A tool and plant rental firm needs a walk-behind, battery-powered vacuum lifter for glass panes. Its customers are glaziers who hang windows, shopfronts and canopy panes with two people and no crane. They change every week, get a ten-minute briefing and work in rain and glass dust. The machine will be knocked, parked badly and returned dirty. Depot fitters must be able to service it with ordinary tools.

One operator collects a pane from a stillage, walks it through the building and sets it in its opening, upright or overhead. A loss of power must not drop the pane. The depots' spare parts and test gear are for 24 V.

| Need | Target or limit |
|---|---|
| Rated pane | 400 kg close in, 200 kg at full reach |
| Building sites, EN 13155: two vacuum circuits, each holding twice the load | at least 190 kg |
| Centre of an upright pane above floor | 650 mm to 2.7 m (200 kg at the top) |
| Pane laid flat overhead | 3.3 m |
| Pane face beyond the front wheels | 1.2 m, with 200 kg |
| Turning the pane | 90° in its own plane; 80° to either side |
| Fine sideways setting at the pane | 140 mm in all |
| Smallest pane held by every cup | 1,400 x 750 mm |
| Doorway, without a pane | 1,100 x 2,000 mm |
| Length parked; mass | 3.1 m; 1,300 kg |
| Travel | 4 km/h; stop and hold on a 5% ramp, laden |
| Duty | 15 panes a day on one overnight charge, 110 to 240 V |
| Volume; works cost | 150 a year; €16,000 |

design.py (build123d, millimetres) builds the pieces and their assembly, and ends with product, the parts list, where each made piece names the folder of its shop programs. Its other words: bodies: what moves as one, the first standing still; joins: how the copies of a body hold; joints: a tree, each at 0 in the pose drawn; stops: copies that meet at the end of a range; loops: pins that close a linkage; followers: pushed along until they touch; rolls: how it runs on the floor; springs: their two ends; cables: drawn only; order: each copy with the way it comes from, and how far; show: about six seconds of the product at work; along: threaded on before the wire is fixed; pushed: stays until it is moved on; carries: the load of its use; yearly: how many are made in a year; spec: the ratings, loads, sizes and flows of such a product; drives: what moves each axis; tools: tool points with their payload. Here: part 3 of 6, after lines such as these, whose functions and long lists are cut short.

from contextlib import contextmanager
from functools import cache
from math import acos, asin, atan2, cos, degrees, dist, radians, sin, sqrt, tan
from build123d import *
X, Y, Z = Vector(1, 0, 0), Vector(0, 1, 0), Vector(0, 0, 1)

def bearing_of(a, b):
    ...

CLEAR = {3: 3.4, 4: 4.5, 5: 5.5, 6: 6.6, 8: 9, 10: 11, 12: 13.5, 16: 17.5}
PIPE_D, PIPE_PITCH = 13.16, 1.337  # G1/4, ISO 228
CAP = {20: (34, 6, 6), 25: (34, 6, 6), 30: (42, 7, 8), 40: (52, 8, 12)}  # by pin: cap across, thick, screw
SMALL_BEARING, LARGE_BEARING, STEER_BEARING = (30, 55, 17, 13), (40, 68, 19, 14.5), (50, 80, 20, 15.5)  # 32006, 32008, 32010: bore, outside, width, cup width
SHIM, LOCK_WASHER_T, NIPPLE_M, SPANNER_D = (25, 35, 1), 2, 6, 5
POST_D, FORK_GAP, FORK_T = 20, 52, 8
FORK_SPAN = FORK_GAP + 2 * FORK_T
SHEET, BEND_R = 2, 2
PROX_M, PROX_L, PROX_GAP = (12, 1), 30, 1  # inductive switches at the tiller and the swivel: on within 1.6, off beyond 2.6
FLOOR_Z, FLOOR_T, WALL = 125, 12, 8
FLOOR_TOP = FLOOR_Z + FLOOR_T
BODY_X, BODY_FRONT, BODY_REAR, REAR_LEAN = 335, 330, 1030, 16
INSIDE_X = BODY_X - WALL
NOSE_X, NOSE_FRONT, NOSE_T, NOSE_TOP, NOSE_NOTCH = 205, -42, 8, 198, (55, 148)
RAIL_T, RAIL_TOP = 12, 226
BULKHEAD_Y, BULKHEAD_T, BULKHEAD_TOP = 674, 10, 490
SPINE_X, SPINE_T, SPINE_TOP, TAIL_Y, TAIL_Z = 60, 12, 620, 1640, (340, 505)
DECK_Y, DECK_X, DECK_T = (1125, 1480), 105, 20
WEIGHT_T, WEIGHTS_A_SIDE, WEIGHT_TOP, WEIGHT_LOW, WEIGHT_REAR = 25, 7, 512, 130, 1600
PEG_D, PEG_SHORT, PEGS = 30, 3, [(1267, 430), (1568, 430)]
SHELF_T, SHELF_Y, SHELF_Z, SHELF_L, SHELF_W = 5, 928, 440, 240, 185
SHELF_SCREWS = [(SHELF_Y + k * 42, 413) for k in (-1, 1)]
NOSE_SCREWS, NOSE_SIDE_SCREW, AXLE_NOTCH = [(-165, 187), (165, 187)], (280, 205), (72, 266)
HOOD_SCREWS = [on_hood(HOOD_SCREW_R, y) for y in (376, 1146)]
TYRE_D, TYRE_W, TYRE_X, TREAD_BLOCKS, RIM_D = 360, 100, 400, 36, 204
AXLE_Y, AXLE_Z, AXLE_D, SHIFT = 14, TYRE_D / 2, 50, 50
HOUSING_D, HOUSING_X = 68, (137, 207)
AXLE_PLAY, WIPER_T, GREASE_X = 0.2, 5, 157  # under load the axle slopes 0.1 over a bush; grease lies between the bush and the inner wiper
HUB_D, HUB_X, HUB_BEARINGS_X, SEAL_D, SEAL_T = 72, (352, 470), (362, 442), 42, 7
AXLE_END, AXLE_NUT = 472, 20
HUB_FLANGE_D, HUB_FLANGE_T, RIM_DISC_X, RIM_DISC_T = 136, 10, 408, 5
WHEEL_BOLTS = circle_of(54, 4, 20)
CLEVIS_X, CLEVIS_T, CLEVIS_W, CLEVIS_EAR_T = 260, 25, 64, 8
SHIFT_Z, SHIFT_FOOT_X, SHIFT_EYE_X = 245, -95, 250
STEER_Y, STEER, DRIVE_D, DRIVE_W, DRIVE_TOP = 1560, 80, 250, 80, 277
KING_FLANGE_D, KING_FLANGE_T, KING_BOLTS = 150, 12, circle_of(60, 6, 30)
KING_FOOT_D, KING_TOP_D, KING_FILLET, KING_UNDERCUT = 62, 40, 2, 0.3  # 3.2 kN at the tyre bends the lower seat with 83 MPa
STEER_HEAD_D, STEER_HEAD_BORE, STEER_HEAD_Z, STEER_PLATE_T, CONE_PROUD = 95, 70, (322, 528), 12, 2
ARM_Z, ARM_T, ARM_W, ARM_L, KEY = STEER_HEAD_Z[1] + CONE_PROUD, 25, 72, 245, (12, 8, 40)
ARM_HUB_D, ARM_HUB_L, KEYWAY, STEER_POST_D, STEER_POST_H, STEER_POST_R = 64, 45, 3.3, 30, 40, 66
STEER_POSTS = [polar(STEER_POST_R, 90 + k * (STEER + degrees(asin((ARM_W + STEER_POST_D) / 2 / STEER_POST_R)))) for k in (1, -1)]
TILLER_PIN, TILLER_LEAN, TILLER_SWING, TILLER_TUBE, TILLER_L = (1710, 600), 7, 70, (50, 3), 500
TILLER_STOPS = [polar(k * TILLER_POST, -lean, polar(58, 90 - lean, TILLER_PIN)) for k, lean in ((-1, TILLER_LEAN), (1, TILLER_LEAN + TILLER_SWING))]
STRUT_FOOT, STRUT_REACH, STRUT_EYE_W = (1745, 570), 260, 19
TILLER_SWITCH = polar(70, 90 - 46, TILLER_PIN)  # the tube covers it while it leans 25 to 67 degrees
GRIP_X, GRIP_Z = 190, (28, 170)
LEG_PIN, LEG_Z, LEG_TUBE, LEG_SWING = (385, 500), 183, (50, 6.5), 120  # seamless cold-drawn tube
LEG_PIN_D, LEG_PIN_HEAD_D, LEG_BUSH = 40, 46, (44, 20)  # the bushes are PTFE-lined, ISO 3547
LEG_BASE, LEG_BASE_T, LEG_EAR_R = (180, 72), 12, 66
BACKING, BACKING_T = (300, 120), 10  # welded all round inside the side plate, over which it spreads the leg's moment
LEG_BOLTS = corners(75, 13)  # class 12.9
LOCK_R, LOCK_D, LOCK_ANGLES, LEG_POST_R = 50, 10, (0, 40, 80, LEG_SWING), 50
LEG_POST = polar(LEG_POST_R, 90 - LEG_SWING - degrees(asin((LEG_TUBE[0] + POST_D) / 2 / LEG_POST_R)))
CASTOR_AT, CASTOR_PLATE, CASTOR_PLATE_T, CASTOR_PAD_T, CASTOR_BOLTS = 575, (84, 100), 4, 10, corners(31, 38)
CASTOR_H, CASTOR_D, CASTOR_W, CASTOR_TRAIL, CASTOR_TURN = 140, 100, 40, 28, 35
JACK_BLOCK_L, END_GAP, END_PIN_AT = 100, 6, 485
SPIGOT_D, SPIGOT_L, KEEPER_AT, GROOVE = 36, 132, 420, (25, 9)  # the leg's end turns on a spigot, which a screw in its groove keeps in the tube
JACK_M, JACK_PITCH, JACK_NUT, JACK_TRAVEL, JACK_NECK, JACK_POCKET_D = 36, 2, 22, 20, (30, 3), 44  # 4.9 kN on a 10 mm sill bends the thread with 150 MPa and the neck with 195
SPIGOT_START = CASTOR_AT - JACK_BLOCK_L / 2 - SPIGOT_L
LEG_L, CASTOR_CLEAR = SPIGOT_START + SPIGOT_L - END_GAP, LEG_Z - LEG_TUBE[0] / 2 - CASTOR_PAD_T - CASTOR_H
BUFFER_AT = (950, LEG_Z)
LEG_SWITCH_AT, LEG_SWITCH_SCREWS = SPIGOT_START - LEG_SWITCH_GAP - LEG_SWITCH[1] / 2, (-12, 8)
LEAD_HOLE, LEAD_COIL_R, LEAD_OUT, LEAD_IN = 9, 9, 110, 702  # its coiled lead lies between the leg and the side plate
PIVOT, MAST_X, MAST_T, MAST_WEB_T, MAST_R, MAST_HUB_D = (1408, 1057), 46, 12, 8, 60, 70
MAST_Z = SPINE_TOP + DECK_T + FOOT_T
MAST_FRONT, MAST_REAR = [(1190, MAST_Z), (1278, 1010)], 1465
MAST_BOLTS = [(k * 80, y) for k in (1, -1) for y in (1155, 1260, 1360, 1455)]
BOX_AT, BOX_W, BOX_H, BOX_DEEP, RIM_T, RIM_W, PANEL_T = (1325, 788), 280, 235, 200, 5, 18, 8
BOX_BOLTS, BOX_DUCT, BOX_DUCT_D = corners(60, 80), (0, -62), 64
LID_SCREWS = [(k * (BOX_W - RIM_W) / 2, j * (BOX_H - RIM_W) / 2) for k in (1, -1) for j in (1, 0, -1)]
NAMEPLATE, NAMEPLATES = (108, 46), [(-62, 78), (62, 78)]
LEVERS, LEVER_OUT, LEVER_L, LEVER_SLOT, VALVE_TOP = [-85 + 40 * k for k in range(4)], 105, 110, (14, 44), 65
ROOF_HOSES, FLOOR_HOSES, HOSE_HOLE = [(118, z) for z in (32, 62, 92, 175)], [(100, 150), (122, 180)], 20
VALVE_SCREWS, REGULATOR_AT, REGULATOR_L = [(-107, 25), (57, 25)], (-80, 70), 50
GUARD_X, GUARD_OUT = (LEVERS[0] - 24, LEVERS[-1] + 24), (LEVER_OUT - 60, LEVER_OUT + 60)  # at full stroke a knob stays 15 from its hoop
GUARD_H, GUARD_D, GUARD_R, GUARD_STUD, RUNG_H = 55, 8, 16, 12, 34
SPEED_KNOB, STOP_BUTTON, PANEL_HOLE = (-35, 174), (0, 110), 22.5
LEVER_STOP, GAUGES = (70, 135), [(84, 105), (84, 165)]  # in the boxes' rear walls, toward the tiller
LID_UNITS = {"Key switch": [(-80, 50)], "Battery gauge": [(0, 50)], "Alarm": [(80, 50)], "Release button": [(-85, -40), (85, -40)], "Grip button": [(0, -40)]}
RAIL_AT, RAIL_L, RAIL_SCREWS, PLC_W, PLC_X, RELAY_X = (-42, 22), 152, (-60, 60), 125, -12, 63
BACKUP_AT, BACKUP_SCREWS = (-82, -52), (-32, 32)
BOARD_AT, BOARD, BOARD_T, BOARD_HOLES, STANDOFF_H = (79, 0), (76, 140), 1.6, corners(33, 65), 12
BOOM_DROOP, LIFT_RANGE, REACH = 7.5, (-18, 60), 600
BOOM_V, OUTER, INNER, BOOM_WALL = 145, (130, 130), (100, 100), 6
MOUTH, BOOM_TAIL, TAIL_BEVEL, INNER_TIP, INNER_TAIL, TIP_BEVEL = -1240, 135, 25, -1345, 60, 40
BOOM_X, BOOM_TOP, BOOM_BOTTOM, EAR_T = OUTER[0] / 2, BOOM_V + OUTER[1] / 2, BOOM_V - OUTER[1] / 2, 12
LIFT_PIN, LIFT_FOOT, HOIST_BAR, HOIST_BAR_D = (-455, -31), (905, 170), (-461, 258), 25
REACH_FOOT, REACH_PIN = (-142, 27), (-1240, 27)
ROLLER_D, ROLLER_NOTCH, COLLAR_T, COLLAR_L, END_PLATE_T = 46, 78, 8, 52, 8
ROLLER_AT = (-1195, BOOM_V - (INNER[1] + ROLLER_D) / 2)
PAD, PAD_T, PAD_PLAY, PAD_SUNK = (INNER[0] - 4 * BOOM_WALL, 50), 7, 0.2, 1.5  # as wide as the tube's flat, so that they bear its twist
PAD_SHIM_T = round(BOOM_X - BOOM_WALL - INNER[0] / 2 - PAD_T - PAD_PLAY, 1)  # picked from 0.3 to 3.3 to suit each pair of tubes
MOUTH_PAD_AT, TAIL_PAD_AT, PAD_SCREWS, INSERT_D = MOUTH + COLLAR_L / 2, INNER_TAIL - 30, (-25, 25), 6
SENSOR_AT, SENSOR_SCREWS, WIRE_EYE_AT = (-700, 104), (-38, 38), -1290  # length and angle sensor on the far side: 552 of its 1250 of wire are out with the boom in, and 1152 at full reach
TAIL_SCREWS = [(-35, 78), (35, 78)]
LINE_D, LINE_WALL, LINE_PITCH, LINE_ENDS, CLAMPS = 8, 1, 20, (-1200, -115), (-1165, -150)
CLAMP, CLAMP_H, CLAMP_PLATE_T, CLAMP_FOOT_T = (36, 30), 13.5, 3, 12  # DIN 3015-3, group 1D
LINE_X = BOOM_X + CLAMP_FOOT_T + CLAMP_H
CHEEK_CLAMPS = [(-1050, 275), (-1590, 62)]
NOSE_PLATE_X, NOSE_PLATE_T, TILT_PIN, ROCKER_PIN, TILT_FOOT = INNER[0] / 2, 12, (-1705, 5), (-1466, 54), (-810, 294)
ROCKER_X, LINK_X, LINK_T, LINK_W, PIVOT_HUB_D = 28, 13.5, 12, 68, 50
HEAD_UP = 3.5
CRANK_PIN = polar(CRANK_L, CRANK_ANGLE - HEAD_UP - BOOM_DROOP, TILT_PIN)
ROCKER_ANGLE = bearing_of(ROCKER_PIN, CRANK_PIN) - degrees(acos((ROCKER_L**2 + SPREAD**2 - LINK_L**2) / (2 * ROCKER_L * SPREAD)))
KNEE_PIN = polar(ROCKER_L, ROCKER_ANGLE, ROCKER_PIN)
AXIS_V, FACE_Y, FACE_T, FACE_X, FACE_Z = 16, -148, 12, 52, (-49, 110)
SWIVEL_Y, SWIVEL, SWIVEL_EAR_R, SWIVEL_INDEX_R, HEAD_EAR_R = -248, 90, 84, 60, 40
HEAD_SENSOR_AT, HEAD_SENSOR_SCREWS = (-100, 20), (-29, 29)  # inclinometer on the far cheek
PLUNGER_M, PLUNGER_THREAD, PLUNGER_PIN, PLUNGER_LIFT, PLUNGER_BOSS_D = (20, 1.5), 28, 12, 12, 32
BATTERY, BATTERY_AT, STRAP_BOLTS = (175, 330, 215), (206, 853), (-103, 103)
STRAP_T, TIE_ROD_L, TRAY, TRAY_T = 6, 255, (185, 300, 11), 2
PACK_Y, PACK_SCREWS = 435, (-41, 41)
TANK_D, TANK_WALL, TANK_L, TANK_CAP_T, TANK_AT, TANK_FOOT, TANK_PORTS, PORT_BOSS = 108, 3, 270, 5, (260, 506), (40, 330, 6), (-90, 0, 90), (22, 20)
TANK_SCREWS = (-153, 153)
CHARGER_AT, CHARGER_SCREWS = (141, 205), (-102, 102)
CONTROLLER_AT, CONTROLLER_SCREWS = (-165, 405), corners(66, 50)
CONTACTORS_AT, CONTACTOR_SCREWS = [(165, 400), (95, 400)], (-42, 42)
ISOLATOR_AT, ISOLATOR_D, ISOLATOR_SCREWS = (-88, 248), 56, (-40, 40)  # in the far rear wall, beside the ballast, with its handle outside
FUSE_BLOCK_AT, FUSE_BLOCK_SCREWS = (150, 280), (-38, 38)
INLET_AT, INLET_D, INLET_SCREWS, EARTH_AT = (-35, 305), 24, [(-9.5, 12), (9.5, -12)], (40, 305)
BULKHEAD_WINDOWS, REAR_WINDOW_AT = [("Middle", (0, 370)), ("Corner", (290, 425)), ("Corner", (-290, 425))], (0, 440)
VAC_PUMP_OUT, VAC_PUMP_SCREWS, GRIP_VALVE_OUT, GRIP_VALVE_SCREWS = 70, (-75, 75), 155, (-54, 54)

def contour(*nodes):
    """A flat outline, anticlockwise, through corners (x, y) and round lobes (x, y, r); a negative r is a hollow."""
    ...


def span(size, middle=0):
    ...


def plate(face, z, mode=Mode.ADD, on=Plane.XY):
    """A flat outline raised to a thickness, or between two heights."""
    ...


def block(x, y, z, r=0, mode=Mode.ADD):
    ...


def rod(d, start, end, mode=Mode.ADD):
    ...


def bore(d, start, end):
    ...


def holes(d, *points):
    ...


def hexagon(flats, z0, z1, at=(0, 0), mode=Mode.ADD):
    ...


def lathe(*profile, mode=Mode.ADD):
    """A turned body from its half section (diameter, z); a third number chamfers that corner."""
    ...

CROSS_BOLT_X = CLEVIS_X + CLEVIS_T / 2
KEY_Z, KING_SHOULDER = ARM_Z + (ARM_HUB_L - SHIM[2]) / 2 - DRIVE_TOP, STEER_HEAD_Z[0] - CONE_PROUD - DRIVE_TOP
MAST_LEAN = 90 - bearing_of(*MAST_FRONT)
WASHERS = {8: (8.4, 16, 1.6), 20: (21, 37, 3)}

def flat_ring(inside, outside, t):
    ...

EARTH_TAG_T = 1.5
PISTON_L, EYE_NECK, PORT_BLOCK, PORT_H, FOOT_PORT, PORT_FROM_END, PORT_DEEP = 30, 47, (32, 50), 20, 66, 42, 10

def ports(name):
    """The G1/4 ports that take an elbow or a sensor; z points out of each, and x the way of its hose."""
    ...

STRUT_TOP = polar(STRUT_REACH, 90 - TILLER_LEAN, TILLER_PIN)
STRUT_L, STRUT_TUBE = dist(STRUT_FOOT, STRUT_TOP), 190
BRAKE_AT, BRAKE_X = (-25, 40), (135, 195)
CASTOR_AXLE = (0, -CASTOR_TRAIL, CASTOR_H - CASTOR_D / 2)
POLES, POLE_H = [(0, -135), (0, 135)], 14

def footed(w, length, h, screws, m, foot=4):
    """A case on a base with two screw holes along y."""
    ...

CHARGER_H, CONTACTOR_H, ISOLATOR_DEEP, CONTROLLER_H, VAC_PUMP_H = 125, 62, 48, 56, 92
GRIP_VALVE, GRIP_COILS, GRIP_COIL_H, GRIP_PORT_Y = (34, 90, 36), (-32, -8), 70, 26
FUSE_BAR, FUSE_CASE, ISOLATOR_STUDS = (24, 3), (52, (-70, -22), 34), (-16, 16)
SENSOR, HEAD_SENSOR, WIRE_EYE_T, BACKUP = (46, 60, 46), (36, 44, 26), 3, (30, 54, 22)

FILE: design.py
def make_head_sensor():
    with BuildPart() as p:
        footed(*HEAD_SENSOR, HEAD_SENSOR_SCREWS, 5)
    return p.part


def make_boom_sensor():
    with BuildPart() as p:
        footed(*SENSOR, SENSOR_SCREWS, 5)
    return p.part


def make_wire_eye():
    return flat_ring(6.4, 16, WIRE_EYE_T)


def make_backup_cell():
    with BuildPart() as p:
        footed(*BACKUP, BACKUP_SCREWS, 3, foot=2)
    return p.part


FUSE_BLOCK_H, INLET_FLANGE_T, INLET_L = 30, 2, 30


def make_fuse_block():
    with BuildPart() as p:
        footed(40, 60, FUSE_BLOCK_H, FUSE_BLOCK_SCREWS, 6)
    return p.part


def make_mains_inlet():
    with BuildPart() as p:
        block(span(26), span(31), INLET_FLANGE_T, 3)
        rod(INLET_D - 0.4, (0, 0, -INLET_L), (0, 0, 0))
        bore(20, (0, 0, -18), (0, 0, INLET_FLANGE_T))
        holes(3.2, *INLET_SCREWS)
    return p.part


CONTROLLER_STUDS = [(x, -25) for x in (45, 15, -15, -45)]  # B+, B-, M1, M2


def make_controller():
    with BuildPart() as p:
        block(span(150), span(120), 4, 4)
        block(span(118), span(116), CONTROLLER_H - 14, 6)
        for x, y in CONTROLLER_STUDS:
            rod(12, (x, y, 0), (x, y, CONTROLLER_H))
        block(span(50), (22, 40), CONTROLLER_H - 4, 2)
        holes(CLEAR[6], *CONTROLLER_SCREWS)
    return p.part


def make_vacuum_pump():
    with BuildPart() as p:
        footed(80, 60, VAC_PUMP_H, VAC_PUMP_SCREWS, 5)
        rod(62, (0, -66, 42), (0, 66, 42))
    return p.part


def make_grip_valve():
    """A detent keeps its spool where the last coil put it: gripping, it joins cups and reservoir; released, it shuts the reservoir and vents the cups.
    A G1/4 port on the cups' side takes a vacuum switch."""
    high = GRIP_VALVE[2]
    with BuildPart() as p:
        footed(*GRIP_VALVE, GRIP_VALVE_SCREWS, 5)
        for y in GRIP_COILS:
            rod(22, (0, y, high), (0, y, GRIP_COIL_H))
        block(span(16), GRIP_COILS, (GRIP_COIL_H - 12, GRIP_COIL_H + 4), 2)
        bore(PIPE_D, (0, GRIP_PORT_Y, high - PORT_DEEP), (0, GRIP_PORT_Y, high))
    return p.part


VALVE_X, VALVE_LOW, VALVE_DEEP, VALVE_FOOT = (LEVERS[0] - 14, LEVERS[-1] + 14), -12, 110, 9


def make_valve_bank():
    """Four solenoid sections with hand levers, on z = 0; the flow regulator's coil hangs under its inlet."""
    with BuildPart() as p:
        block((VALVE_SCREWS[0][0] - 10, VALVE_SCREWS[1][0] + 10), (VALVE_LOW, VALVE_TOP), VALVE_FOOT, 3)
        block(VALVE_X, (VALVE_LOW, VALVE_TOP), VALVE_DEEP, 3)
        for x in LEVERS:
            for y in (8, 46):
                rod(34, (x, y, VALVE_DEEP), (x, y, VALVE_DEEP + 48))
            bore(8, (x, VALVE_TOP, LEVER_OUT - SHEET - PANEL_T), (x, VALVE_TOP - 16, LEVER_OUT - SHEET - PANEL_T))
        rod(34, (REGULATOR_AT[0], VALVE_LOW, REGULATOR_AT[1]), (REGULATOR_AT[0], VALVE_LOW - REGULATOR_L, REGULATOR_AT[1]))
        holes(CLEAR[6], *VALVE_SCREWS)
    return p.part


def make_valve_lever():
    with BuildPart() as p:
        lathe((0, -12), (8, -12, 0.8), (8, 0), (11, 0), (11, LEVER_L), (0, LEVER_L))
    return p.part


def make_lever_knob():
    with BuildPart() as p:
        lathe((0, 0), (15, 0), (24, 18), (24, 26, 5), (0, 26))
    return p.part


def din_section():
    """EN 60715 top-hat rail, 35 x 7.5."""
    half = [(13.5, 0), (13.5, 6.5), (17.5, 6.5), (17.5, 7.5), (12.5, 7.5), (12.5, 1)]
    return contour(*half, *((-y, z) for y, z in half[::-1]))


def make_din_rail():
    with BuildPart() as p:
        plate(din_section(), span(RAIL_L), on=Plane.YZ)
        holes(CLEAR[4], *((x, 0) for x in RAIL_SCREWS))
    return p.part


def rail_module(w, h):
    block(span(w), span(90), (4, h), 2)
    block(span(w), span(56), (h, h + 12), 2)
    block(span(w), span(28), (4, 7.5), mode=Mode.SUBTRACT)
    block(span(w), span(35.1), (6.5, 7.5), mode=Mode.SUBTRACT)


def make_plc():
    with BuildPart() as p:
        rail_module(PLC_W, 52)
    return p.part


def make_stop_relay():
    with BuildPart() as p:
        rail_module(22.5, 70)
    return p.part


def make_standoff():
    with BuildPart() as p:
        rod(3, (0, 0, -5), (0, 0, 0))
        hexagon(5.5, 0, STANDOFF_H)
        bore(3, (0, 0, STANDOFF_H - 7), (0, 0, STANDOFF_H))
    return p.part


PANEL_UNIT_L = 38


def panel_unit(*head):
    """A 22 mm control (IEC 60947-5-1), its bezel on z = 0."""
    with BuildPart() as p:
        lathe((0, -PANEL_UNIT_L), (19, -PANEL_UNIT_L), (19, -14), (22, -14), (22, 0), (29, 0), *head)
    return p.part


def make_panel_nut():
    with BuildPart() as p:
        hexagon(27, 0, 6)
        holes(22, (0, 0))
    return p.part


UNIT_HEADS = {"Stop button": [(29, 12), (18, 12), (18, 24), (44, 24), (44, 34), (30, 44), (0, 46)], "Speed knob": [(48, 0.5), (44, 22), (22, 32), (24, 60), (12, 72), (0, 72)], "Vacuum gauge": [(44, 0.5), (44, 18, 2), (0, 18)],
              "Key switch": [(29, 10, 2), (14, 10), (14, 14), (0, 14)], "Battery gauge": [(34, 0.5), (34, 12, 2), (0, 12)], "Alarm": [(29, 16, 5), (0, 16)], "Release button": [(29, 9, 1), (22, 9), (22, 12, 1), (0, 12)]}
UNIT_HEADS["Grip button"] = UNIT_HEADS["Release button"]


# ---------------------------------------------------------------- frames


def aim(at, way, x=None):
    return Plane(at, x_dir=x, z_dir=way).location


def side(x):
    """For a plate that stands along the machine, drawn in (y, z)."""
    return aim((x, 0, 0), X, Y)


def across(y):
    """For a plate that stands across the machine, drawn in (x, z); its thickness runs forward from y."""
    return aim((0, y, 0), -Y, X)


def flank(k, x, t):
    """The near (1) or far (-1) one of two plates whose inner faces lie at x."""
    return side(x if k > 0 else -x - t)


def along(foot, tip):
    """z from one pin toward another, x along the pins."""
    return Pos(0, *foot) * Rot(bearing_of(foot, tip) - 90, 0, 0)


def point(frame, *at):
    return (frame * Pos(*at)).position


def way_in(frame, *way):
    return point(frame, *way) - frame.position


SIDES, FLIP, HALF_TURN, ON_X = (1, -1), Rot(180, 0, 0), Rot(0, 0, 180), aim((0, 0, 0), X, Y)
BOOM = Pos(0, *PIVOT) * Rot(BOOM_DROOP, 0, 0)
ROCKER = BOOM * Pos(0, *ROCKER_PIN) * Rot(ROCKER_ANGLE, 0, 0)
LINK = BOOM * Pos(0, *CRANK_PIN) * Rot(bearing_of(CRANK_PIN, KNEE_PIN), 0, 0)
HEAD = BOOM * Pos(0, *TILT_PIN) * Rot(-HEAD_UP - BOOM_DROOP, 0, 0)
ROTOR = HEAD * Pos(0, 0, AXIS_V)
WRIST = ROTOR * Pos(0, SWIVEL_Y, 0)
TILLER = Pos(0, *TILLER_PIN) * Rot(-TILLER_LEAN, 0, 0)
STRUT = Pos(-(FORK_SPAN + STRUT_EYE_W + 1) / 2, 0, 0) * along(STRUT_FOOT, STRUT_TOP)
LIFT_EYE = tuple(point(BOOM, 0, *LIFT_PIN))[1:]
LIFT = along(LIFT_FOOT, LIFT_EYE) * HALF_TURN
REACHER = BOOM * along(REACH_FOOT, REACH_PIN)
TILTER = BOOM * along(TILT_FOOT, KNEE_PIN)
SHIFTER = aim((SHIFT_FOOT_X, AXLE_Y, SHIFT_Z), X, Y)
VALVE_BOX, CONTROL_BOX = (aim((k * (MAST_X + MAST_T), *BOX_AT), X * k, Y * k) for k in SIDES)
REAR_WALL = aim((0, BODY_REAR - 1, FLOOR_TOP), (0, -cos(radians(REAR_LEAN)), sin(radians(REAR_LEAN))), X)
REAR_WALLS = {k: REAR_WALL * Pos(k * (INSIDE_X + SPINE_X + SPINE_T) / 2, 0) for k in SIDES}
FRONT_WALLS = {k: across(BODY_FRONT + WALL) * Pos(k * (NOSE_X + INSIDE_X) / 2, 0) for k in SIDES}
LIFT_L, TILT_L = dist(LIFT_FOOT, LIFT_EYE), dist(TILT_FOOT, KNEE_PIN)
BOOM_UP, BOOM_AFT, HEAD_TOP, HEAD_FORE = way_in(BOOM, 0, 0, 1), way_in(BOOM, 0, 1, 0), way_in(HEAD, 0, 0, 1), way_in(HEAD, 0, -1, 0)
NAMED = {1: "near", -1: "far"}

# ---------------------------------------------------------------- where each copy goes, in the order of assembly

# Each weldment is bored and coated before anything is pressed or screwed into it
PLACE, BODIES, JOINS, JOINTS, STOPS, SPRINGS, ORDER = {}, {"chassis": []}, [], [], [], [], [[]]


def copy_of(body, name, place):
    PLACE.setdefault(name, []).append(place)
    BODIES.setdefault(body, []).append(f"{name}-{len(PLACE[name])}")
    return BODIES[body][-1]


def step(copies, way, travel):
    """way: the side that they come from, a list of straight moves out of their place, or how they are formed in place."""
    ORDER[-1].append({"put": copies, **({"in_place": way} if isinstance(way, str) else {"path": way} if isinstance(way, list) else {"from": way, "travel": travel})})


def put(body, name, place, way=None, travel=250, **joins):
    """One copy, which comes along its own axis unless a way is given."""
    copy = copy_of(body, name, place)
    step([copy], way_in(place, 0, 0, 1) if way is None else way, travel)
    JOINS.extend([copy, other, kind] for kind, others in joins.items() for other in ([others] if isinstance(others, str) else others))
    return copy


def unit(way, *parts, travel=250):
    """The parts of one bought unit: (body, name, place) each."""
    copies = [copy_of(*part) for part in parts]
    step(copies, way, travel)
    return copies


@contextmanager
def bench(group, way, travel=700):
    """What is built aside and then fitted as one."""
    ORDER.append([])
    yield
    steps = ORDER.pop()
    ORDER[-1].append({"group": group, "steps": steps})
    step([f"@{group}"], way, travel)


def screws(body, name, frame, places, z, travel=50):
    return [put(body, name, frame * Pos(x, y, z), travel=travel) for x, y in places]


def capped(body, d, at, shimmed=False):
    cap, screw = {20: ("Small cap", "Small cap screw"), 25: ("Small cap", "Small cap screw"), 30: ("Pin cap", "Pin cap screw"), 40: ("End cap", "End cap bolt")}[d]
    seat = at * Pos(0, 0, CAP[d][1])
    if shimmed:  # the pack sets the bearings' play, and the bolt tightens on it
        put(body, "Shim pack", at * Pos(0, 0, -SHIM[2]), travel=20)
    copy = put(body, cap, at, travel=20)
    if cap == "End cap":
        put(body, "Lock washer", seat, travel=20)
        seat *= Pos(0, 0, LOCK_WASHER_T)
    put(body, screw, seat, travel=40)
    return copy


def pinned(body, name, d, length, middle):
    """A headed pin through a fork, drawn tight by its cap."""
    copy = put(body, name, middle * FLIP * Pos(0, 0, length / 2), travel=length + 10)
    capped(body, d, middle * Pos(0, 0, length / 2))
    return copy


def bushed(body, name, seat, middle, length):
    for end in (middle, middle * FLIP):
        put(body, name, end * Pos(0, 0, length / 2), press=seat)


def greased(body, hub, d):
    put(body, "Grease nipple", hub * aim((d / 2, 0, 0), X), travel=20)


def prox_switch(body, face, wall):
    """Screwed in flush with a plate's face, and locked by a nut behind it."""
    put(body, "Prox switch", face, travel=wall + 10)
    put(body, "Prox nut", face * Pos(0, 0, wall), travel=PROX_L)


def bearing(kind, at, cup_body, housing, cone_body):
    """Packed with grease."""
    cup, cone = unit(way_in(at, 0, 0, 1), (cup_body, f"{kind} bearing cup", at), (cone_body, f"{kind} bearing cone", at))
    JOINS.append([cup, housing, "press"])
    return cone


def joint(name, kind, on, moves, at, axis, **more):
    JOINTS.append({"name": name, "type": kind, "on": on, "moves": moves, "at": at, "axis": axis, **more})


def stop(name, at, *between):
    STOPS.append({"joint": name, "at": at, "between": between})


def cylinder(name, way, fixed, moving, at, length):
    """Returns its barrel and its rod."""
    return unit(way, (fixed, f"{name} barrel", at), *((moving, f"{name} {part}", at * Pos(0, 0, length)) for part in ("rod", "eye")))[:2]


def plunger(body, name, at, parts=("Plunger body", "Plunger pin"), lift=PLUNGER_LIFT, rests=True):
    """A sprung index pin that is pulled to free a joint; without a rest position it springs back when the hand lets go."""
    way = way_in(at, 0, 0, 1)
    case, bolt = unit(way, (body, parts[0], at), (name or body, parts[1], at))
    if name:
        joint(name, "slide", body, name, at.position, way, range=[0, lift], holds_by=[case, bolt] if rests else "hand")
    return bolt


# Chassis: MAG welded in a jig
C = "chassis"
floor = put(C, "Floor", Pos(0, 0, FLOOR_Z))
for k in SIDES:
    put(C, "Battery tray", Pos(k * BATTERY_AT[0], BATTERY_AT[1], FLOOR_TOP), weld=floor)
bulkhead = put(C, "Bulkhead", across(BULKHEAD_Y + BULKHEAD_T), Z, weld=floor)
rails = [put(C, "Rail", flank(k, NOSE_X - RAIL_T, RAIL_T), Z, weld=[floor, bulkhead]) for k in SIDES]
AXLE_HOUSINGS = [aim((k * HOUSING_X[1], AXLE_Y, AXLE_Z), X * k, Z - Y) for k in SIDES]
housings = [put(C, "Axle housing", at, weld=rail) for at, rail in zip(AXLE_HOUSINGS, rails)]
for y in (AXLE_Y - CLEVIS_W / 2, AXLE_Y + CLEVIS_W / 2 + CLEVIS_EAR_T):
    put(C, "Shift lug", across(y) * Pos(SHIFT_FOOT_X, FLOOR_TOP), Z, weld=floor)
put(C, "Nose plate", across(NOSE_FRONT + NOSE_T), weld=[floor, *rails])
spine = [put(C, "Spine plate", flank(k, SPINE_X, SPINE_T), Z, weld=[floor, bulkhead]) for k in SIDES]
for k, plate_ in zip(SIDES, spine):
    for peg in PEGS:
        put(C, "Weight peg", aim((k * SPINE_X, *peg), X * k), weld=plate_)
low_plate = put(C, "Steering low plate", Pos(0, STEER_Y, TAIL_Z[0] + 10), Y, weld=spine)
top_plate = put(C, "Steering top plate", Pos(0, STEER_Y, TAIL_Z[1]), weld=spine)
steering_head = put(C, "Steering head", Pos(0, STEER_Y, STEER_HEAD_Z[0]), weld=[low_plate, top_plate])
steering_posts = [put(C, "Steering post", Pos(x, STEER_Y + y, TAIL_Z[1] + STEER_PLATE_T), weld=top_plate) for x, y in STEER_POSTS]
put(C, "Deck", Pos(0, 0, SPINE_TOP), weld=spine)
side_plates = {}
for k, rail, plate_ in zip(SIDES, rails, spine):
    side_plates[k] = wall = put(C, "Side plate", flank(k, INSIDE_X, WALL), X * k, weld=[floor, bulkhead])
    put(C, "Backing plate", flank(k, INSIDE_X - BACKING_T, BACKING_T) * Pos(LEG_PIN[1], LEG_Z), [X * -k * 40, Z * 250], weld=[wall, floor])
    put(C, "Front wall" if k > 0 else "Inlet wall", FRONT_WALLS[k], Z, weld=[wall, floor, rail])
    put(C, "Rear wall" if k > 0 else "Isolator wall", REAR_WALLS[k], Y, 80, weld=[wall, plate_])

# Front axle: it slides through the nose, and so swings the machine's front sideways about the rear wheel
for at, housing in zip(AXLE_HOUSINGS, housings):
    put(C, "Axle bush", at * Pos(0, 0, -WIPER_T), press=housing)
    for end in (at, at * Pos(0, 0, HOUSING_X[0] - HOUSING_X[1]) * FLIP):
        put(C, "Axle wiper", end, travel=20, press=housing)
    greased(C, at * Pos(0, 0, GREASE_X - HOUSING_X[1]), HOUSING_D)
axle = put("axle", "Axle", Pos(0, AXLE_Y, AXLE_Z) * ON_X, travel=800)
shift_cylinder = cylinder("Shift", Z, C, "axle", SHIFTER, SHIFT_EYE_X - SHIFT_FOOT_X)
with bench("clevis", X):
    clevis = put("axle", "Clevis block", Pos(CROSS_BOLT_X, AXLE_Y, AXLE_Z) * ON_X)
    for k, y in ((-1, AXLE_Y - CLEVIS_W / 2), (1, AXLE_Y + CLEVIS_W / 2 + CLEVIS_EAR_T)):
        put("axle", "Clevis ear", across(y) * Pos(CROSS_BOLT_X, AXLE_Z), Y * k, weld=clevis)
CLEVIS_SPAN = CLEVIS_W + 2 * CLEVIS_EAR_T
put("axle", "Cross bolt", aim((CROSS_BOLT_X, AXLE_Y - CLEVIS_SPAN / 2, AXLE_Z), -Y))
put("axle", "Lock nut", aim((CROSS_BOLT_X, AXLE_Y + CLEVIS_SPAN / 2, AXLE_Z), Y, Z))
for body, x in ((C, SHIFT_FOOT_X), ("axle", SHIFT_EYE_X)):
    pinned(body, "Clevis pin", 20, CLEVIS_SPAN, aim((x, AXLE_Y, SHIFT_Z), -Y))
joint("side shift", "slide", C, "axle", (0, AXLE_Y, AXLE_Z), X, range=[-SHIFT, SHIFT])
WHEELS = []
for k in SIDES:
    wheel, at = f"{NAMED[k]} wheel", aim((0, AXLE_Y, AXLE_Z), X * k, Y)
    with bench(f"{NAMED[k]} hub", X * k):
        hub = put(wheel, "Wheel hub", at * Pos(0, 0, TYRE_X))
        put(wheel, "Hub flange", at * Pos(0, 0, RIM_DISC_X - HUB_FLANGE_T), weld=hub)
        bearing("Wheel", at * Pos(0, 0, HUB_BEARINGS_X[0] + SMALL_BEARING[2]) * FLIP, wheel, hub, "axle")
        bearing("Wheel", at * Pos(0, 0, HUB_BEARINGS_X[1] - SMALL_BEARING[2]), wheel, hub, "axle")
        put(wheel, "Hub seal", at * Pos(0, 0, HUB_X[0] + 1), X * -k, press=hub)
    put("axle", "Axle washer", at * Pos(0, 0, HUB_BEARINGS_X[1]))
    put("axle", "Axle nut", at * Pos(0, 0, HUB_BEARINGS_X[1] + WASHERS[AXLE_NUT][2]))
    tyre, _ = unit(X * k, (wheel, "Tyre", at * Pos(0, 0, TYRE_X)), (wheel, "Rim", at * Pos(0, 0, TYRE_X)))
    screws(wheel, "Wheel bolt", at, WHEEL_BOLTS, RIM_DISC_X + RIM_DISC_T)
    joint(wheel, "hinge", "axle", wheel, (k * TYRE_X, AXLE_Y, AXLE_Z), X)
    WHEELS.append([wheel, tyre])

# Drive wheel, steering and tiller
S, KING, DRIVE = "steering", Pos(0, STEER_Y, 0), Pos(0, STEER_Y, DRIVE_D / 2) * ON_X
SEAT_DEEP = STEER_BEARING[2] - CONE_PROUD
bearing("Steering", KING * Pos(0, 0, STEER_HEAD_Z[0] + SEAT_DEEP) * FLIP, C, steering_head, S)
bearing("Steering", KING * Pos(0, 0, STEER_HEAD_Z[1] - SEAT_DEEP), C, steering_head, S)
with bench("drive", -Z):
    kingpin = put(S, "Kingpin", KING * Pos(0, 0, DRIVE_TOP))
    put(S, "Kingpin flange", KING * Pos(0, 0, DRIVE_TOP), -Z, weld=kingpin)
    _, drive_motor, _, drive_wheel = unit(-Z, (S, "Drive gearbox", DRIVE), (S, "Drive motor", DRIVE * Rot(0, 180, 0) * Pos(0, 0, DRIVE_W / 2 + 4)),
                                                (S, "Drive brake", DRIVE * Pos(*BRAKE_AT, BRAKE_X[0])), ("drive wheel", "Drive wheel", DRIVE))
    screws(S, "Drive bolt", KING, KING_BOLTS, DRIVE_TOP + KING_FLANGE_T)
put(S, "Key", KING * aim((0, KING_TOP_D / 2 - 5, DRIVE_TOP + KEY_Z), Y, X))
with bench("steering arm", Z):
    arm = put(S, "Steering arm", KING * aim((0, 0, ARM_Z), Z, Y))
    put(S, "Steering hub", KING * aim((0, 0, ARM_Z), Z, Y), weld=arm)
    forks = [put(S, "Tiller fork", flank(k, FORK_GAP / 2, FORK_T), Z, weld=arm) for k in SIDES]
    tiller_posts = [put(S, "Tiller post", aim((-FORK_GAP / 2, *at), X), Z, weld=forks) for at in TILLER_STOPS]
capped(S, KING_TOP_D, KING * Pos(0, 0, ARM_Z + ARM_HUB_L), shimmed=True)
TILLER_HEAD = TILLER * Pos(0, 0, TILLER_L)
with bench("tiller", Y + Z):
    tiller = put("tiller", "Tiller tube", TILLER)
    knuckle = put("tiller", "Tiller knuckle", TILLER * ON_X, weld=tiller)
    put("tiller", "Strut boss", TILLER * aim((-TILLER_TUBE[0] / 2, 0, STRUT_REACH), -X), weld=tiller)
    bushed("tiller", "Fork bush", knuckle, TILLER * ON_X, FORK_GAP - 1)
    unit(way_in(TILLER, 0, 0, 1), ("tiller", "Tiller head", TILLER_HEAD), ("tiller", "Belly switch", TILLER_HEAD * Pos(0, 0, GRIP_Z[1] + 4)))
    put("tiller", "Tiller screw", TILLER_HEAD * aim((0, TILLER_TUBE[0] / 2, -25), Y))
pinned(S, "Fork pin", 20, FORK_SPAN, TILLER * ON_X)
TILLER_PROX = aim((FORK_GAP / 2, *TILLER_SWITCH), X, Y)
prox_switch(S, TILLER_PROX, FORK_T)
strut = unit(-X, ("strut rod", "Strut rod", STRUT), ("strut tube", "Strut tube", STRUT * Pos(0, 0, STRUT_L)))
for body, at in ((S, STRUT_FOOT), ("tiller", STRUT_TOP)):
    put(body, "Shoulder screw", aim((-FORK_SPAN / 2, *at), -X))
joint(S, "hinge", C, S, (0, STEER_Y, ARM_Z), Z, range=[-STEER, STEER])
joint("travel", "hinge", S, "drive wheel", DRIVE.position, X)
joint("tiller", "hinge", S, "tiller", TILLER.position, -X, range=[0, TILLER_SWING], holds_by=strut)
joint("strut foot", "hinge", S, "strut rod", STRUT.position, X)
joint("strut", "slide", "strut rod", "strut tube", STRUT.position, way_in(STRUT, 0, 0, 1))
for at, post in zip((STEER, -STEER), steering_posts):
    stop(S, at, arm, post)
for at, post in zip((0, TILLER_SWING), tiller_posts):
    stop("tiller", at, tiller, post)

# Lift cylinder's foot and the ballast
BOOM_SPAN, NOSE_SPAN = 2 * (BOOM_X + EAR_T), 2 * (NOSE_PLATE_X + NOSE_PLATE_T)
lift_cylinder = cylinder("Lift", Z, "lift barrel", "lift rod", LIFT, LIFT_L)
LIFT_ELBOW, *LIFT_SENSORS = (LIFT * port for port in ports("Lift"))
put("lift barrel", "Port elbow", LIFT_ELBOW, travel=20)
for at in LIFT_SENSORS:
    put("lift barrel", "Pressure sensor", at, travel=12)
pinned(C, "Lift foot pin", 30, 2 * (SPINE_X + SPINE_T), Pos(0, *LIFT_FOOT) * ON_X)
for k in SIDES:
    for n in range(WEIGHTS_A_SIDE):
        put(C, "Counterweight", flank(k, SPINE_X + SPINE_T + n * WEIGHT_T, WEIGHT_T), X * k)
    for peg in PEGS:
        capped(C, PEG_D, aim((k * (SPINE_X + SPINE_T + WEIGHTS_A_SIDE * WEIGHT_T), *peg), X * k))

# Stabilizers, stowed castor up. For work a leg is swung out and pinned, its end is turned over and pinned, and the castor's pad is screwed down by hand until the castor stands firm
LEG_OUT, JACK_TURNS, PIN_OUT = LOCK_ANGLES[2], 360 / JACK_PITCH, FORK_SPAN + 10
LEG = {}
for k in SIDES:
    leg, lock, end, end_lock, jack, castor, roll = (f"{NAMED[k]} {part}" for part in ("leg", "leg lock", "leg end", "end lock", "jack", "castor", "castor wheel"))
    LEG[k] = upright = Pos(k * LEG_PIN[0], LEG_PIN[1], LEG_Z)
    outward, base = upright * Rot(0, 90 - 90 * k, 0), aim((k * BODY_X, LEG_PIN[1], LEG_Z), X * k, Y)
    with bench(f"{leg} bracket", X * k):
        back = put(C, "Leg base", base)
        ears = [put(C, "Leg ear", outward * Pos(0, 0, z), X * k, weld=back) for z in (FORK_GAP / 2, -FORK_SPAN / 2)]
        post = put(C, "Stop post", outward * Pos(*LEG_POST, -FORK_GAP / 2), X * k, weld=ears)
    screws(C, "Leg bolt", base, LEG_BOLTS, LEG_BASE_T)
    buffer = put(C, "Buffer", aim((k * BODY_X, *BUFFER_AT), X * k))
    put(C, "Lead bush", aim((k * BODY_X, LEAD_IN, LEG_Z - LEAD_COIL_R), X * k), travel=20, press=side_plates[k])
    pad = upright * Pos(0, CASTOR_AT, LEG_TUBE[0] / 2)
    seat = pad * Pos(0, 0, CASTOR_PAD_T)
    fork = seat * Rot(0, 0, k * CASTOR_TURN)
    with bench(leg, X * k):
        tube = put(leg, "Leg tube" if k > 0 else "Far leg tube", upright * aim((0, 0, 0), Y, Z))
        knuckle = put(leg, "Knuckle", upright, weld=tube)
        bushed(leg, "Leg bush", knuckle, upright, FORK_GAP - 1)
        put(leg, "Lead bush", upright * aim((-k * LEG_TUBE[0] / 2, LEAD_OUT, -LEAD_COIL_R), X * -k), travel=20, press=tube)
        put(leg, "Leg switch", upright * Pos(0, LEG_SWITCH_AT, LEG_TUBE[1] - LEG_TUBE[0] / 2), Y)
        screws(leg, "Leg switch screw", upright * FLIP, [(0, -LEG_SWITCH_AT - y) for y in LEG_SWITCH_SCREWS], LEG_TUBE[0] / 2)
        with bench(end, Y, 150):
            nut = put(end, "Jack block", upright * Pos(0, CASTOR_AT, 0))
            spigot = put(end, "Leg spigot", upright * aim((0, SPIGOT_START, 0), Y, Z), -Y, weld=nut)
        put(leg, "Keeper screw", upright * Pos(0, KEEPER_AT, -LEG_TUBE[0] / 2) * FLIP)
        end_pin = put(end_lock, "End pin", upright * Pos(0, END_PIN_AT, LEG_TUBE[0] / 2))
        with bench(jack, Z, 80):
            spindle = put(jack, "Jack screw", pad)
            plate_ = put(jack, "Castor pad", pad, weld=spindle)
        cap = capped(jack, JACK_NECK[0], pad * Pos(0, 0, -JACK_NUT - JACK_TRAVEL) * FLIP)
        unit(Z, (jack, "Castor plate", seat), (castor, "Castor fork", fork), (roll, "Castor wheel", fork * Pos(*CASTOR_AXLE) * ON_X))
        screws(jack, "Castor screw", seat, CASTOR_BOLTS, CASTOR_PLATE_T, 16)
    pinned(C, "Leg pin", LEG_PIN_D, FORK_SPAN, upright * FLIP)
    lock_pin = put(lock, "Lock pin", upright * Pos(0, LOCK_R, FORK_SPAN / 2))
    joint(leg, "hinge", C, leg, upright.position, Z * -k, range=[0, LEG_SWING], holds_by=[lock_pin, ears[0]])
    for name, y in ((lock, LOCK_R), (end_lock, END_PIN_AT)):
        joint(name, "slide", leg, name, point(upright, 0, y, 0), Z, range=[0, PIN_OUT], loose=True)
    joint(end, "hinge", leg, end, point(upright, 0, LEG_L, 0), Y * k, after={leg: LEG_OUT}, holds_by=[end_pin, spigot])
    joint(jack, "screw", end, jack, pad.position, Z, pitch=JACK_PITCH, range=[0, JACK_TRAVEL * JACK_TURNS], after={leg: LEG_OUT})
    joint(castor, "hinge", jack, castor, seat.position, Z, after={leg: LEG_OUT})
    joint(roll, "hinge", castor, roll, point(fork, *CASTOR_AXLE), way_in(fork, 1, 0, 0))
    stop(leg, 0, tube, buffer)
    stop(leg, LEG_SWING, tube, post)
    stop(jack, 0, plate_, nut)
    stop(jack, JACK_TRAVEL * JACK_TURNS, cap, nut)

# Under the hood
PACK, CHARGER, BULKHEAD = Pos(0, PACK_Y, FLOOR_TOP), Pos(*CHARGER_AT, FLOOR_TOP), across(BULKHEAD_Y)
INLET, EARTH = FRONT_WALLS[-1] * Pos(*INLET_AT, WALL), FRONT_WALLS[-1] * Pos(*EARTH_AT) * FLIP
for name, at in BULKHEAD_WINDOWS:
    put(C, f"{name} edging", across(BULKHEAD_Y + BULKHEAD_T) * Pos(*at), "wound")
for k in SIDES:
    put(C, "Rear edging", REAR_WALLS[k] * Pos(*REAR_WINDOW_AT), "wound")
ISOLATOR = REAR_WALLS[-1] * Pos(*ISOLATOR_AT) * Rot(0, 180, 0)
put(C, "Isolator", ISOLATOR, travel=ISOLATOR_DEEP + 10)
screws(C, "Unit screw", ISOLATOR, [(0, y) for y in ISOLATOR_SCREWS], 4)
put(C, "Mains inlet", INLET, travel=INLET_L + 5)
screws(C, "Inlet screw", INLET, INLET_SCREWS, INLET_FLANGE_T)
put(C, "Earth tag", EARTH, travel=20)

put(C, "Earth screw", EARTH * Pos(0, 0, EARTH_TAG_T), travel=20)
put(C, "Power pack", PACK)
screws(C, "Pack bolt", PACK * FLIP, [(x, 0) for x in PACK_SCREWS], FLOOR_T)
put(C, "Charger", CHARGER)
screws(C, "Unit screw", CHARGER, [(0, y) for y in CHARGER_SCREWS], 4)
TANK, SHELF, CELL, GRIP = {}, {}, {}, {}
for k in SIDES:
    foot = Pos(k * TANK_AT[0], TANK_AT[1], FLOOR_TOP)
    TANK[k] = foot * Pos(0, 0, TANK_FOOT[2] + TANK_D + PORT_BOSS[1] - 6)
    lying = foot * Pos(0, 0, TANK_FOOT[2] + TANK_D / 2) * across(0)
    with bench(f"{NAMED[k]} reservoir", Z):
        tube = put(C, "Reservoir tube", lying)
        for y in TANK_PORTS:
            put(C, "Port boss", TANK[k] * Pos(0, y, 0), weld=tube)
        for end in (lying, lying * FLIP):
            put(C, "Reservoir cap", end * Pos(0, 0, TANK_L / 2), weld=tube)
        put(C, "Reservoir foot", foot, -Z, weld=tube)
        for name, y in zip(("Vacuum switch", "Vacuum filter", "Check valve"), TANK_PORTS):
            put(C, name, TANK[k] * Pos(0, y, 0))
    screws(C, "Reservoir screw", foot, [(0, y) for y in TANK_SCREWS], TANK_FOOT[2])
    CELL[k] = Pos(k * BATTERY_AT[0], BATTERY_AT[1], FLOOR_TOP + TRAY_T)
    put(C, "Battery liner", CELL[k], glue=f"Battery tray-{1 + (k < 0)}")
    put(C, "Battery", CELL[k])
    screws(C, "Tie rod", CELL[k], [(x, 0) for x in STRAP_BOLTS], -TRAY_T - FLOOR_T)
    put(C, "Battery strap", CELL[k] * Pos(0, 0, BATTERY[2]))
    screws(C, "Strap nut", CELL[k], [(x, 0) for x in STRAP_BOLTS], BATTERY[2] + STRAP_T)
    if k > 0:
        PLUS_POLE = CELL[k] * Pos(*POLES[1], BATTERY[2] + POLE_H)
        fuse = put(C, "Main fuse", PLUS_POLE)
        put(C, "Pole bolt", PLUS_POLE * Pos(0, 0, FUSE_BAR[1]))
        put(C, "Pole cover", PLUS_POLE, clamp=fuse)
    SHELF[k], GRIP[k] = aim((k * INSIDE_X, SHELF_Y, SHELF_Z), Z, X * -k), Pos(k * (INSIDE_X - GRIP_VALVE_OUT), SHELF_Y, SHELF_Z)
    with bench(f"{NAMED[k]} shelf", Z):  # two screws from outside free it, and it lifts out on its slack tubes and leads for a change of battery
        shelf = put(C, "Shelf", SHELF[k])
        for at in SHELF_SCREWS:
            put(C, "Shelf nut", aim((k * (INSIDE_X - SHELF_T), *at), X * -k, Y), travel=20, weld=shelf)
        for name, at, places in (("Vacuum pump", SHELF[k] * Pos(VAC_PUMP_OUT, 0, 0), VAC_PUMP_SCREWS), ("Grip valve", GRIP[k], GRIP_VALVE_SCREWS)):
            put(C, name, at)
            screws(C, "Shelf unit screw", at, [(0, y) for y in places], 4)
        put(C, "Vacuum switch", GRIP[k] * Pos(0, GRIP_PORT_Y, GRIP_VALVE[2]))
    for at in SHELF_SCREWS:
        put(C, "Shelf washer", aim((k * BODY_X, *at), X * k), travel=20)
        put(C, "Shelf screw", aim((k * (BODY_X + WASHERS[8][2]), *at), X * k))
for name, at, places in (("Fuse block", FUSE_BLOCK_AT, [(0, y) for y in FUSE_BLOCK_SCREWS]), ("Traction controller", CONTROLLER_AT, CONTROLLER_SCREWS),
                         *(("Contactor", at, [(0, y) for y in CONTACTOR_SCREWS]) for at in CONTACTORS_AT)):
    put(C, name, BULKHEAD * Pos(*at), Z, 300)
    for x, y in places:
        put(C, "Unit screw", BULKHEAD * Pos(*at) * Pos(x, y, 4), [Y * -75, Z * 350])

# Mast
with bench("mast", Z):
    foot = put(C, "Mast foot", Pos(0, 0, SPINE_TOP + DECK_T))
    cheeks = [put(C, "Mast side", flank(k, MAST_X, MAST_T), Z, weld=foot) for k in SIDES]
    put(C, "Mast web", Pos(0, MAST_FRONT[0][0] + MAST_WEB_T + 3, MAST_Z) * Rot(-MAST_LEAN, 0, 0) * across(0), weld=cheeks)
    put(C, "Mast web", Pos(0, 0, MAST_Z) * across(MAST_REAR - 3), Y, weld=[foot, *cheeks])
    hub = put(C, "Mast hub", Pos(0, *PIVOT) * ON_X, weld=cheeks)
    bushed(C, "Pivot bush", hub, Pos(0, *PIVOT) * ON_X, 2 * BOOM_X - 1)
    greased(C, Pos(0, *PIVOT) * ON_X, MAST_HUB_D)
screws(C, "Mast bolt", Location(), MAST_BOLTS, MAST_Z)

# Hood and nose cover: TIG welded at their corners and ground flush
with bench("hood", Z):
    top = put(C, "Hood top", side(0), Z)
    bevels = [put(C, f"{NAMED[k].title()} hood bevel", side(0), X * k, weld=top) for k in SIDES]
    skirts = [put(C, "Hood skirt", flank(k, BODY_X, SHEET), X * k, weld=bevel) for k, bevel in zip(SIDES, bevels)]
    put(C, "Hood front", across(BODY_FRONT), weld=[top, *bevels, *skirts])
with bench("nose cover", Z):
    skin = put(C, "Nose skin", side(0), Z)
    for k in SIDES:
        put(C, "Nose side", flank(k, NOSE_X, SHEET), X * k, weld=skin)
screws(C, "Cover screw", across(NOSE_FRONT), NOSE_SCREWS, SHEET)
for k in SIDES:
    for x, at in ((NOSE_X, NOSE_SIDE_SCREW), *((BODY_X, at) for at in HOOD_SCREWS)):
        put(C, "Cover screw", aim((k * (x + SHEET), *at), X * k))


def panel_control(name, at):
    put(C, name, at)
    put(C, "Panel nut", at * Pos(0, 0, -SHEET) * FLIP, travel=PANEL_UNIT_L + 5)


def welded_box(kind, at, floor_at):
    with bench(f"{kind.lower()} box", way_in(at, 0, 0, 1)):
        walls = put(C, f"{kind} box", at)
        ends = [put(C, name, at * place, Z * k, weld=walls) for name, place, k in ((f"{kind} roof", across(BOX_H / 2), 1), ("Box floor", floor_at, -1))]
        put(C, "Box rim", at * Pos(0, 0, BOX_DEEP), weld=[walls, *ends])
        if kind == "Valve":
            *inner, outermost = (at * aim((x, BOX_H / 2, y), Y) for x, y in ROOF_HOSES)
            for hole in inner:
                put(C, "Grommet", hole, travel=10)
            put(C, "Hose gland", outermost, travel=20)
            put(C, "Gland nut", outermost * Pos(0, 0, -SHEET) * FLIP, [Z * -40, Y * -40, X * 100])
        for x, y in FLOOR_HOSES:
            put(C, "Grommet", at * aim((point(floor_at, x, y, 0).X, -BOX_H / 2, y), -Y), travel=10)


# Valve box on the near side of the mast, control box on the far side
PANEL_TOP, LID_Z = SHEET + PANEL_T, BOX_DEEP + RIM_T
welded_box("Valve", VALVE_BOX, across(SHEET - BOX_H / 2))
with bench("valve panel", X):
    put(C, "Valve panel", VALVE_BOX * Pos(0, 0, SHEET))
    put(C, "Valve bank", VALVE_BOX * Pos(0, 0, PANEL_TOP))
    screws(C, "Valve screw", VALVE_BOX, VALVE_SCREWS, PANEL_TOP + VALVE_FOOT)
screws(C, "Box bolt", VALVE_BOX, BOX_BOLTS, PANEL_TOP)
put(C, "Duct edging", VALVE_BOX * Pos(*BOX_DUCT), "wound")
panel_control("Speed knob", VALVE_BOX * aim((BOX_W / 2, *SPEED_KNOB), X))
panel_control("Stop button", VALVE_BOX * aim((BOX_W / 2, *LEVER_STOP), X))
for x in LEVERS:
    lever = VALVE_BOX * aim((x, VALVE_TOP, LEVER_OUT), Y)
    unit(Z, (C, "Valve lever", lever), (C, "Lever knob", lever * Pos(0, 0, LEVER_L)))
GUARDS = [VALVE_BOX * aim((0, BOX_H / 2, out), Y, X) for out in GUARD_OUT]
GUARD_FEET = [at * Pos(x, 0, 0) for at in GUARDS for x in GUARD_X]
with bench("lever guard", Z):
    hoop = put(C, "Lever guard", GUARDS[0])
    rungs = [put(C, "Guard rung", VALVE_BOX * Pos(x, BOX_H / 2 + RUNG_H, GUARD_OUT[0] + GUARD_D / 2), weld=hoop) for x in GUARD_X]
    put(C, "Lever guard", GUARDS[1], X, weld=rungs)
    for at in GUARD_FEET:
        put(C, "Guard nut", at, -Z, 20)
for at in GUARD_FEET:
    put(C, "Guard nut", at * Pos(0, 0, -SHEET) * FLIP, [Z * -28, X * 200])
with bench("valve lid", X):
    cover = put(C, "Valve lid", VALVE_BOX * Pos(0, 0, LID_Z))
    for at in NAMEPLATES:
        put(C, "Nameplate", VALVE_BOX * Pos(*at, LID_Z + SHEET), glue=cover)
screws(C, "Lid screw", VALVE_BOX, LID_SCREWS, LID_Z + SHEET)
RAIL, CARD = CONTROL_BOX * Pos(*RAIL_AT, PANEL_TOP), CONTROL_BOX * Pos(*BOARD_AT, PANEL_TOP + STANDOFF_H)
welded_box("Control", CONTROL_BOX, across(-BOX_H / 2) * Rot(0, 180, 0))
with bench("control panel", -X):
    put(C, "Control panel", CONTROL_BOX * Pos(0, 0, SHEET))
    rail = put(C, "DIN rail", RAIL)
    screws(C, "Rail screw", RAIL, [(x, 0) for x in RAIL_SCREWS], 1)
    for name, x in (("Stop relay", RELAY_X), ("PLC", PLC_X)):
        put(C, name, RAIL * Pos(x, 0, 0), Y, clamp=rail)
    screws(C, "Standoff", CARD, BOARD_HOLES, -STANDOFF_H)
    put(C, "Driver board", CARD)
    screws(C, "Board screw", CARD, BOARD_HOLES, BOARD_T)
    put(C, "Backup cell", CONTROL_BOX * Pos(*BACKUP_AT, PANEL_TOP) * Rot(0, 0, 90))
    screws(C, "Board screw", CONTROL_BOX, [(BACKUP_AT[0] + x, BACKUP_AT[1]) for x in BACKUP_SCREWS], PANEL_TOP + 2)
screws(C, "Box bolt", CONTROL_BOX, BOX_BOLTS, PANEL_TOP)
put(C, "Duct edging", CONTROL_BOX * Pos(*BOX_DUCT), "wound")
panel_control("Stop button", CONTROL_BOX * aim((STOP_BUTTON[0], BOX_H / 2, STOP_BUTTON[1]), Y))
for at in GAUGES:
    panel_control("Vacuum gauge", CONTROL_BOX * aim((-BOX_W / 2, *at), -X))
with bench("control lid", -X):
    put(C, "Control lid", CONTROL_BOX * Pos(0, 0, LID_Z))
    for name, places in LID_UNITS.items():
        for at in places:
            panel_control(name, CONTROL_BOX * Pos(*at, LID_Z + SHEET))
screws(C, "Lid screw", CONTROL_BOX, LID_SCREWS, LID_Z + SHEET)


def boom_pin(at):
    return BOOM * Pos(0, *at) * ON_X


# Boom: built on trestles and hoisted onto the mast by its bar
B, I, TUBE = "boom", "inner boom", BOOM * Pos(0, 0, BOOM_V) * across(0)
CHEEK_LINE_X = NOSE_SPAN / 2 + CLAMP_FOOT_T + CLAMP_H
LINE_CLAMPS = [(B, BOOM * aim((k * LINE_X, u, BOOM_V), X * k, Z)) for k in SIDES for u in CLAMPS]  # those on the far side hold the vacuum tubes
TUBE_CLAMPS = [(I, BOOM * aim((-CHEEK_LINE_X, *at), -X, Z)) for at in CHEEK_CLAMPS]
UNDER_CLAMP = Pos(0, 0, -CLAMP_H - CLAMP_FOOT_T)
BOOM_SENSOR, WIRE_EYE = BOOM * aim((-BOOM_X, *SENSOR_AT), -X, Z), BOOM * aim((-NOSE_SPAN / 2 - CLAMP_FOOT_T, WIRE_EYE_AT, SENSOR_AT[1]), -X, Z)
with bench("boom", Z):
    outer = put(B, "Outer boom", TUBE)
    for _, at in LINE_CLAMPS:
        put(B, "Clamp foot", at * UNDER_CLAMP, weld=outer)
    for k in SIDES:
        put(B, "Pivot ear", BOOM * flank(k, BOOM_X, EAR_T), X * k, weld=outer)
    lugs = [put(B, "Lift lug", BOOM * flank(k, BOOM_X, EAR_T), X * k, weld=outer) for k in SIDES]
    put(B, "Hoist bar", boom_pin(HOIST_BAR), weld=lugs)
    ears = [put(B, "Collar ear", BOOM * flank(k, BOOM_X, COLLAR_T), X * k, weld=outer) for k in SIDES]
    put(B, "Collar top", BOOM * Pos(0, 0, BOOM_TOP), weld=[outer, *ears])
    with bench("inner boom", -BOOM_AFT, 1400):
        inner = put(I, "Inner boom", TUBE)
        put(I, "Inner end plate", BOOM * aim((0, INNER_TAIL, BOOM_V), Y, X), weld=inner)
        cheeks = [put(I, "Nose cheek", BOOM * flank(k, NOSE_PLATE_X, NOSE_PLATE_T), X * k, weld=inner) for k in SIDES]
        for at in (*(at * UNDER_CLAMP for _, at in TUBE_CLAMPS), WIRE_EYE * Pos(0, 0, -CLAMP_FOOT_T)):
            put(I, "Cheek clamp foot", at, weld=cheeks[1])
        for out in (Z, -Z, X, -X):
            at = BOOM * aim(out * INNER[0] / 2 + (0, TAIL_PAD_AT, BOOM_V), out, out.cross(Y))
            put(I, "Pad shim", at, travel=20)
            put(I, "Tail pad", at * Pos(0, 0, PAD_SHIM_T), travel=20)
            screws(I, "Pad screw", at, [(x, 0) for x in PAD_SCREWS], PAD_SHIM_T + PAD_T - PAD_SUNK)
    drawn_out = {copy: BOOM_AFT * -200 for copy in BODIES[I]}
    for out, name in ((Z, "top"), (X, "near"), (-X, "far")):  # the mouth pads and their shims slide in while the inner boom stands drawn out
        at = BOOM * aim(out * (BOOM_X - BOOM_WALL) + (0, MOUTH_PAD_AT, BOOM_V), -out, out.cross(Y))
        way = [BOOM_AFT * -80, way_in(at, 0, 0, -150)]
        with bench(f"{name} mouth pad", way):
            pad = put(B, "Mouth pad", at * Pos(0, 0, PAD_SHIM_T))
            for x in PAD_SCREWS:
                put(B, "Pad insert", at * Pos(x, 0, PAD_SHIM_T) * FLIP, travel=20, press=pad)
        put(B, "Pad shim", at, way)
        for fitting in ORDER[-1][-2:]:
            fitting["aside"] = drawn_out
        screws(B, "Mouth screw", at * FLIP, [(x, 0) for x in PAD_SCREWS], BOOM_WALL + COLLAR_T)
    with bench("roller", BOOM_AFT / 5 - BOOM_UP):
        bushed("roller", "Fork bush", put("roller", "Roller", boom_pin(ROLLER_AT)), boom_pin(ROLLER_AT), 2 * BOOM_X - 1)
    pinned(B, "Roller pin", 20, 2 * (BOOM_X + COLLAR_T), boom_pin(ROLLER_AT))
    put(B, "Boom sensor", BOOM_SENSOR)
    screws(B, "Sensor screw", BOOM_SENSOR, [(0, y) for y in SENSOR_SCREWS], 4)
    put(I, "Wire eye", WIRE_EYE, travel=20)
    put(I, "Unit screw", WIRE_EYE * Pos(0, 0, WIRE_EYE_T))
    put(B, "Tail cover", BOOM * side(0), BOOM_UP)
    screws(B, "Tail screw", BOOM, TAIL_SCREWS, BOOM_TOP + SHEET)
    reach_cylinder = cylinder("Reach", -BOOM_UP, B, I, REACHER, dist(REACH_FOOT, REACH_PIN))
    REACH_ELBOWS = [REACHER * port for port in ports("Reach")]
    for at in REACH_ELBOWS:
        put(B, "Port elbow", at, travel=20)
    pinned(B, "Cylinder pin", 30, BOOM_SPAN, boom_pin(REACH_FOOT))
    pinned(I, "Nose pin", 30, NOSE_SPAN, boom_pin(REACH_PIN))
    beds = [put(body, "Clamp half", at * FLIP, way_in(at, 0, 0, 1)) for body, at in LINE_CLAMPS + TUBE_CLAMPS]
    for k in SIDES:
        start = BOOM * aim((LINE_X, LINE_ENDS[0], BOOM_V + k * LINE_PITCH / 2), Y, Z)
        with bench(f"{NAMED[k]} line", X):
            line = put(B, "Rigid line", start)
            for end in (start * FLIP, start * Pos(0, 0, LINE_ENDS[1] - LINE_ENDS[0])):
                put(B, "Hose end", end, crimp=line)  # a cutting ring under the nut bites the line; the hoses' other ends aren't drawn
        JOINS.extend([line, bed, "clamp"] for bed in beds[:2])
    for body, at in LINE_CLAMPS + TUBE_CLAMPS:
        put(body, "Clamp half", at)
        put(body, "Clamp plate", at * Pos(0, 0, CLAMP_H))
        put(body, "Clamp bolt", at * Pos(0, 0, CLAMP_H + CLAMP_PLATE_T))
pinned(B, "Pivot pin", 40, BOOM_SPAN, boom_pin((0, 0)))
pinned(B, "Cylinder pin", 30, BOOM_SPAN, boom_pin(LIFT_PIN))
joint("lift", "hinge", C, B, BOOM.position, -X, range=[a + BOOM_DROOP for a in LIFT_RANGE])
joint("lift foot", "hinge", C, "lift barrel", LIFT.position, X)
joint("lift stroke", "slide", "lift barrel", "lift rod", LIFT.position, way_in(LIFT, 0, 0, 1))
joint("telescope", "slide", B, I, TUBE.position, -BOOM_AFT, range=[0, REACH])
joint("roller", "hinge", B, "roller", boom_pin(ROLLER_AT).position, X)

# Wrist: the cylinder swings the rocker, and the curved link turns the head through 180 degrees
H, HUB_L, LINK_SPAN = "head", 2 * NOSE_PLATE_X - 1, 2 * (ROCKER_X + LINK_T)
with bench("rocker", BOOM_UP):
    hub = put("rocker", "Pivot hub", ROCKER * ON_X * HALF_TURN)
    for k in SIDES:
        put("rocker", "Rocker plate", ROCKER * flank(k, ROCKER_X, LINK_T), X * k, weld=hub)
    bushed("rocker", "Wrist bush", hub, ROCKER * ON_X, HUB_L)
    greased("rocker", ROCKER * ON_X * HALF_TURN, PIVOT_HUB_D)
pinned(I, "Nose pin", 30, NOSE_SPAN, boom_pin(ROCKER_PIN))
tilt_cylinder = cylinder("Tilt", BOOM_UP, "tilt barrel", "tilt rod", TILTER, TILT_L)
pinned(I, "Nose pin", 30, NOSE_SPAN, boom_pin(TILT_FOOT))
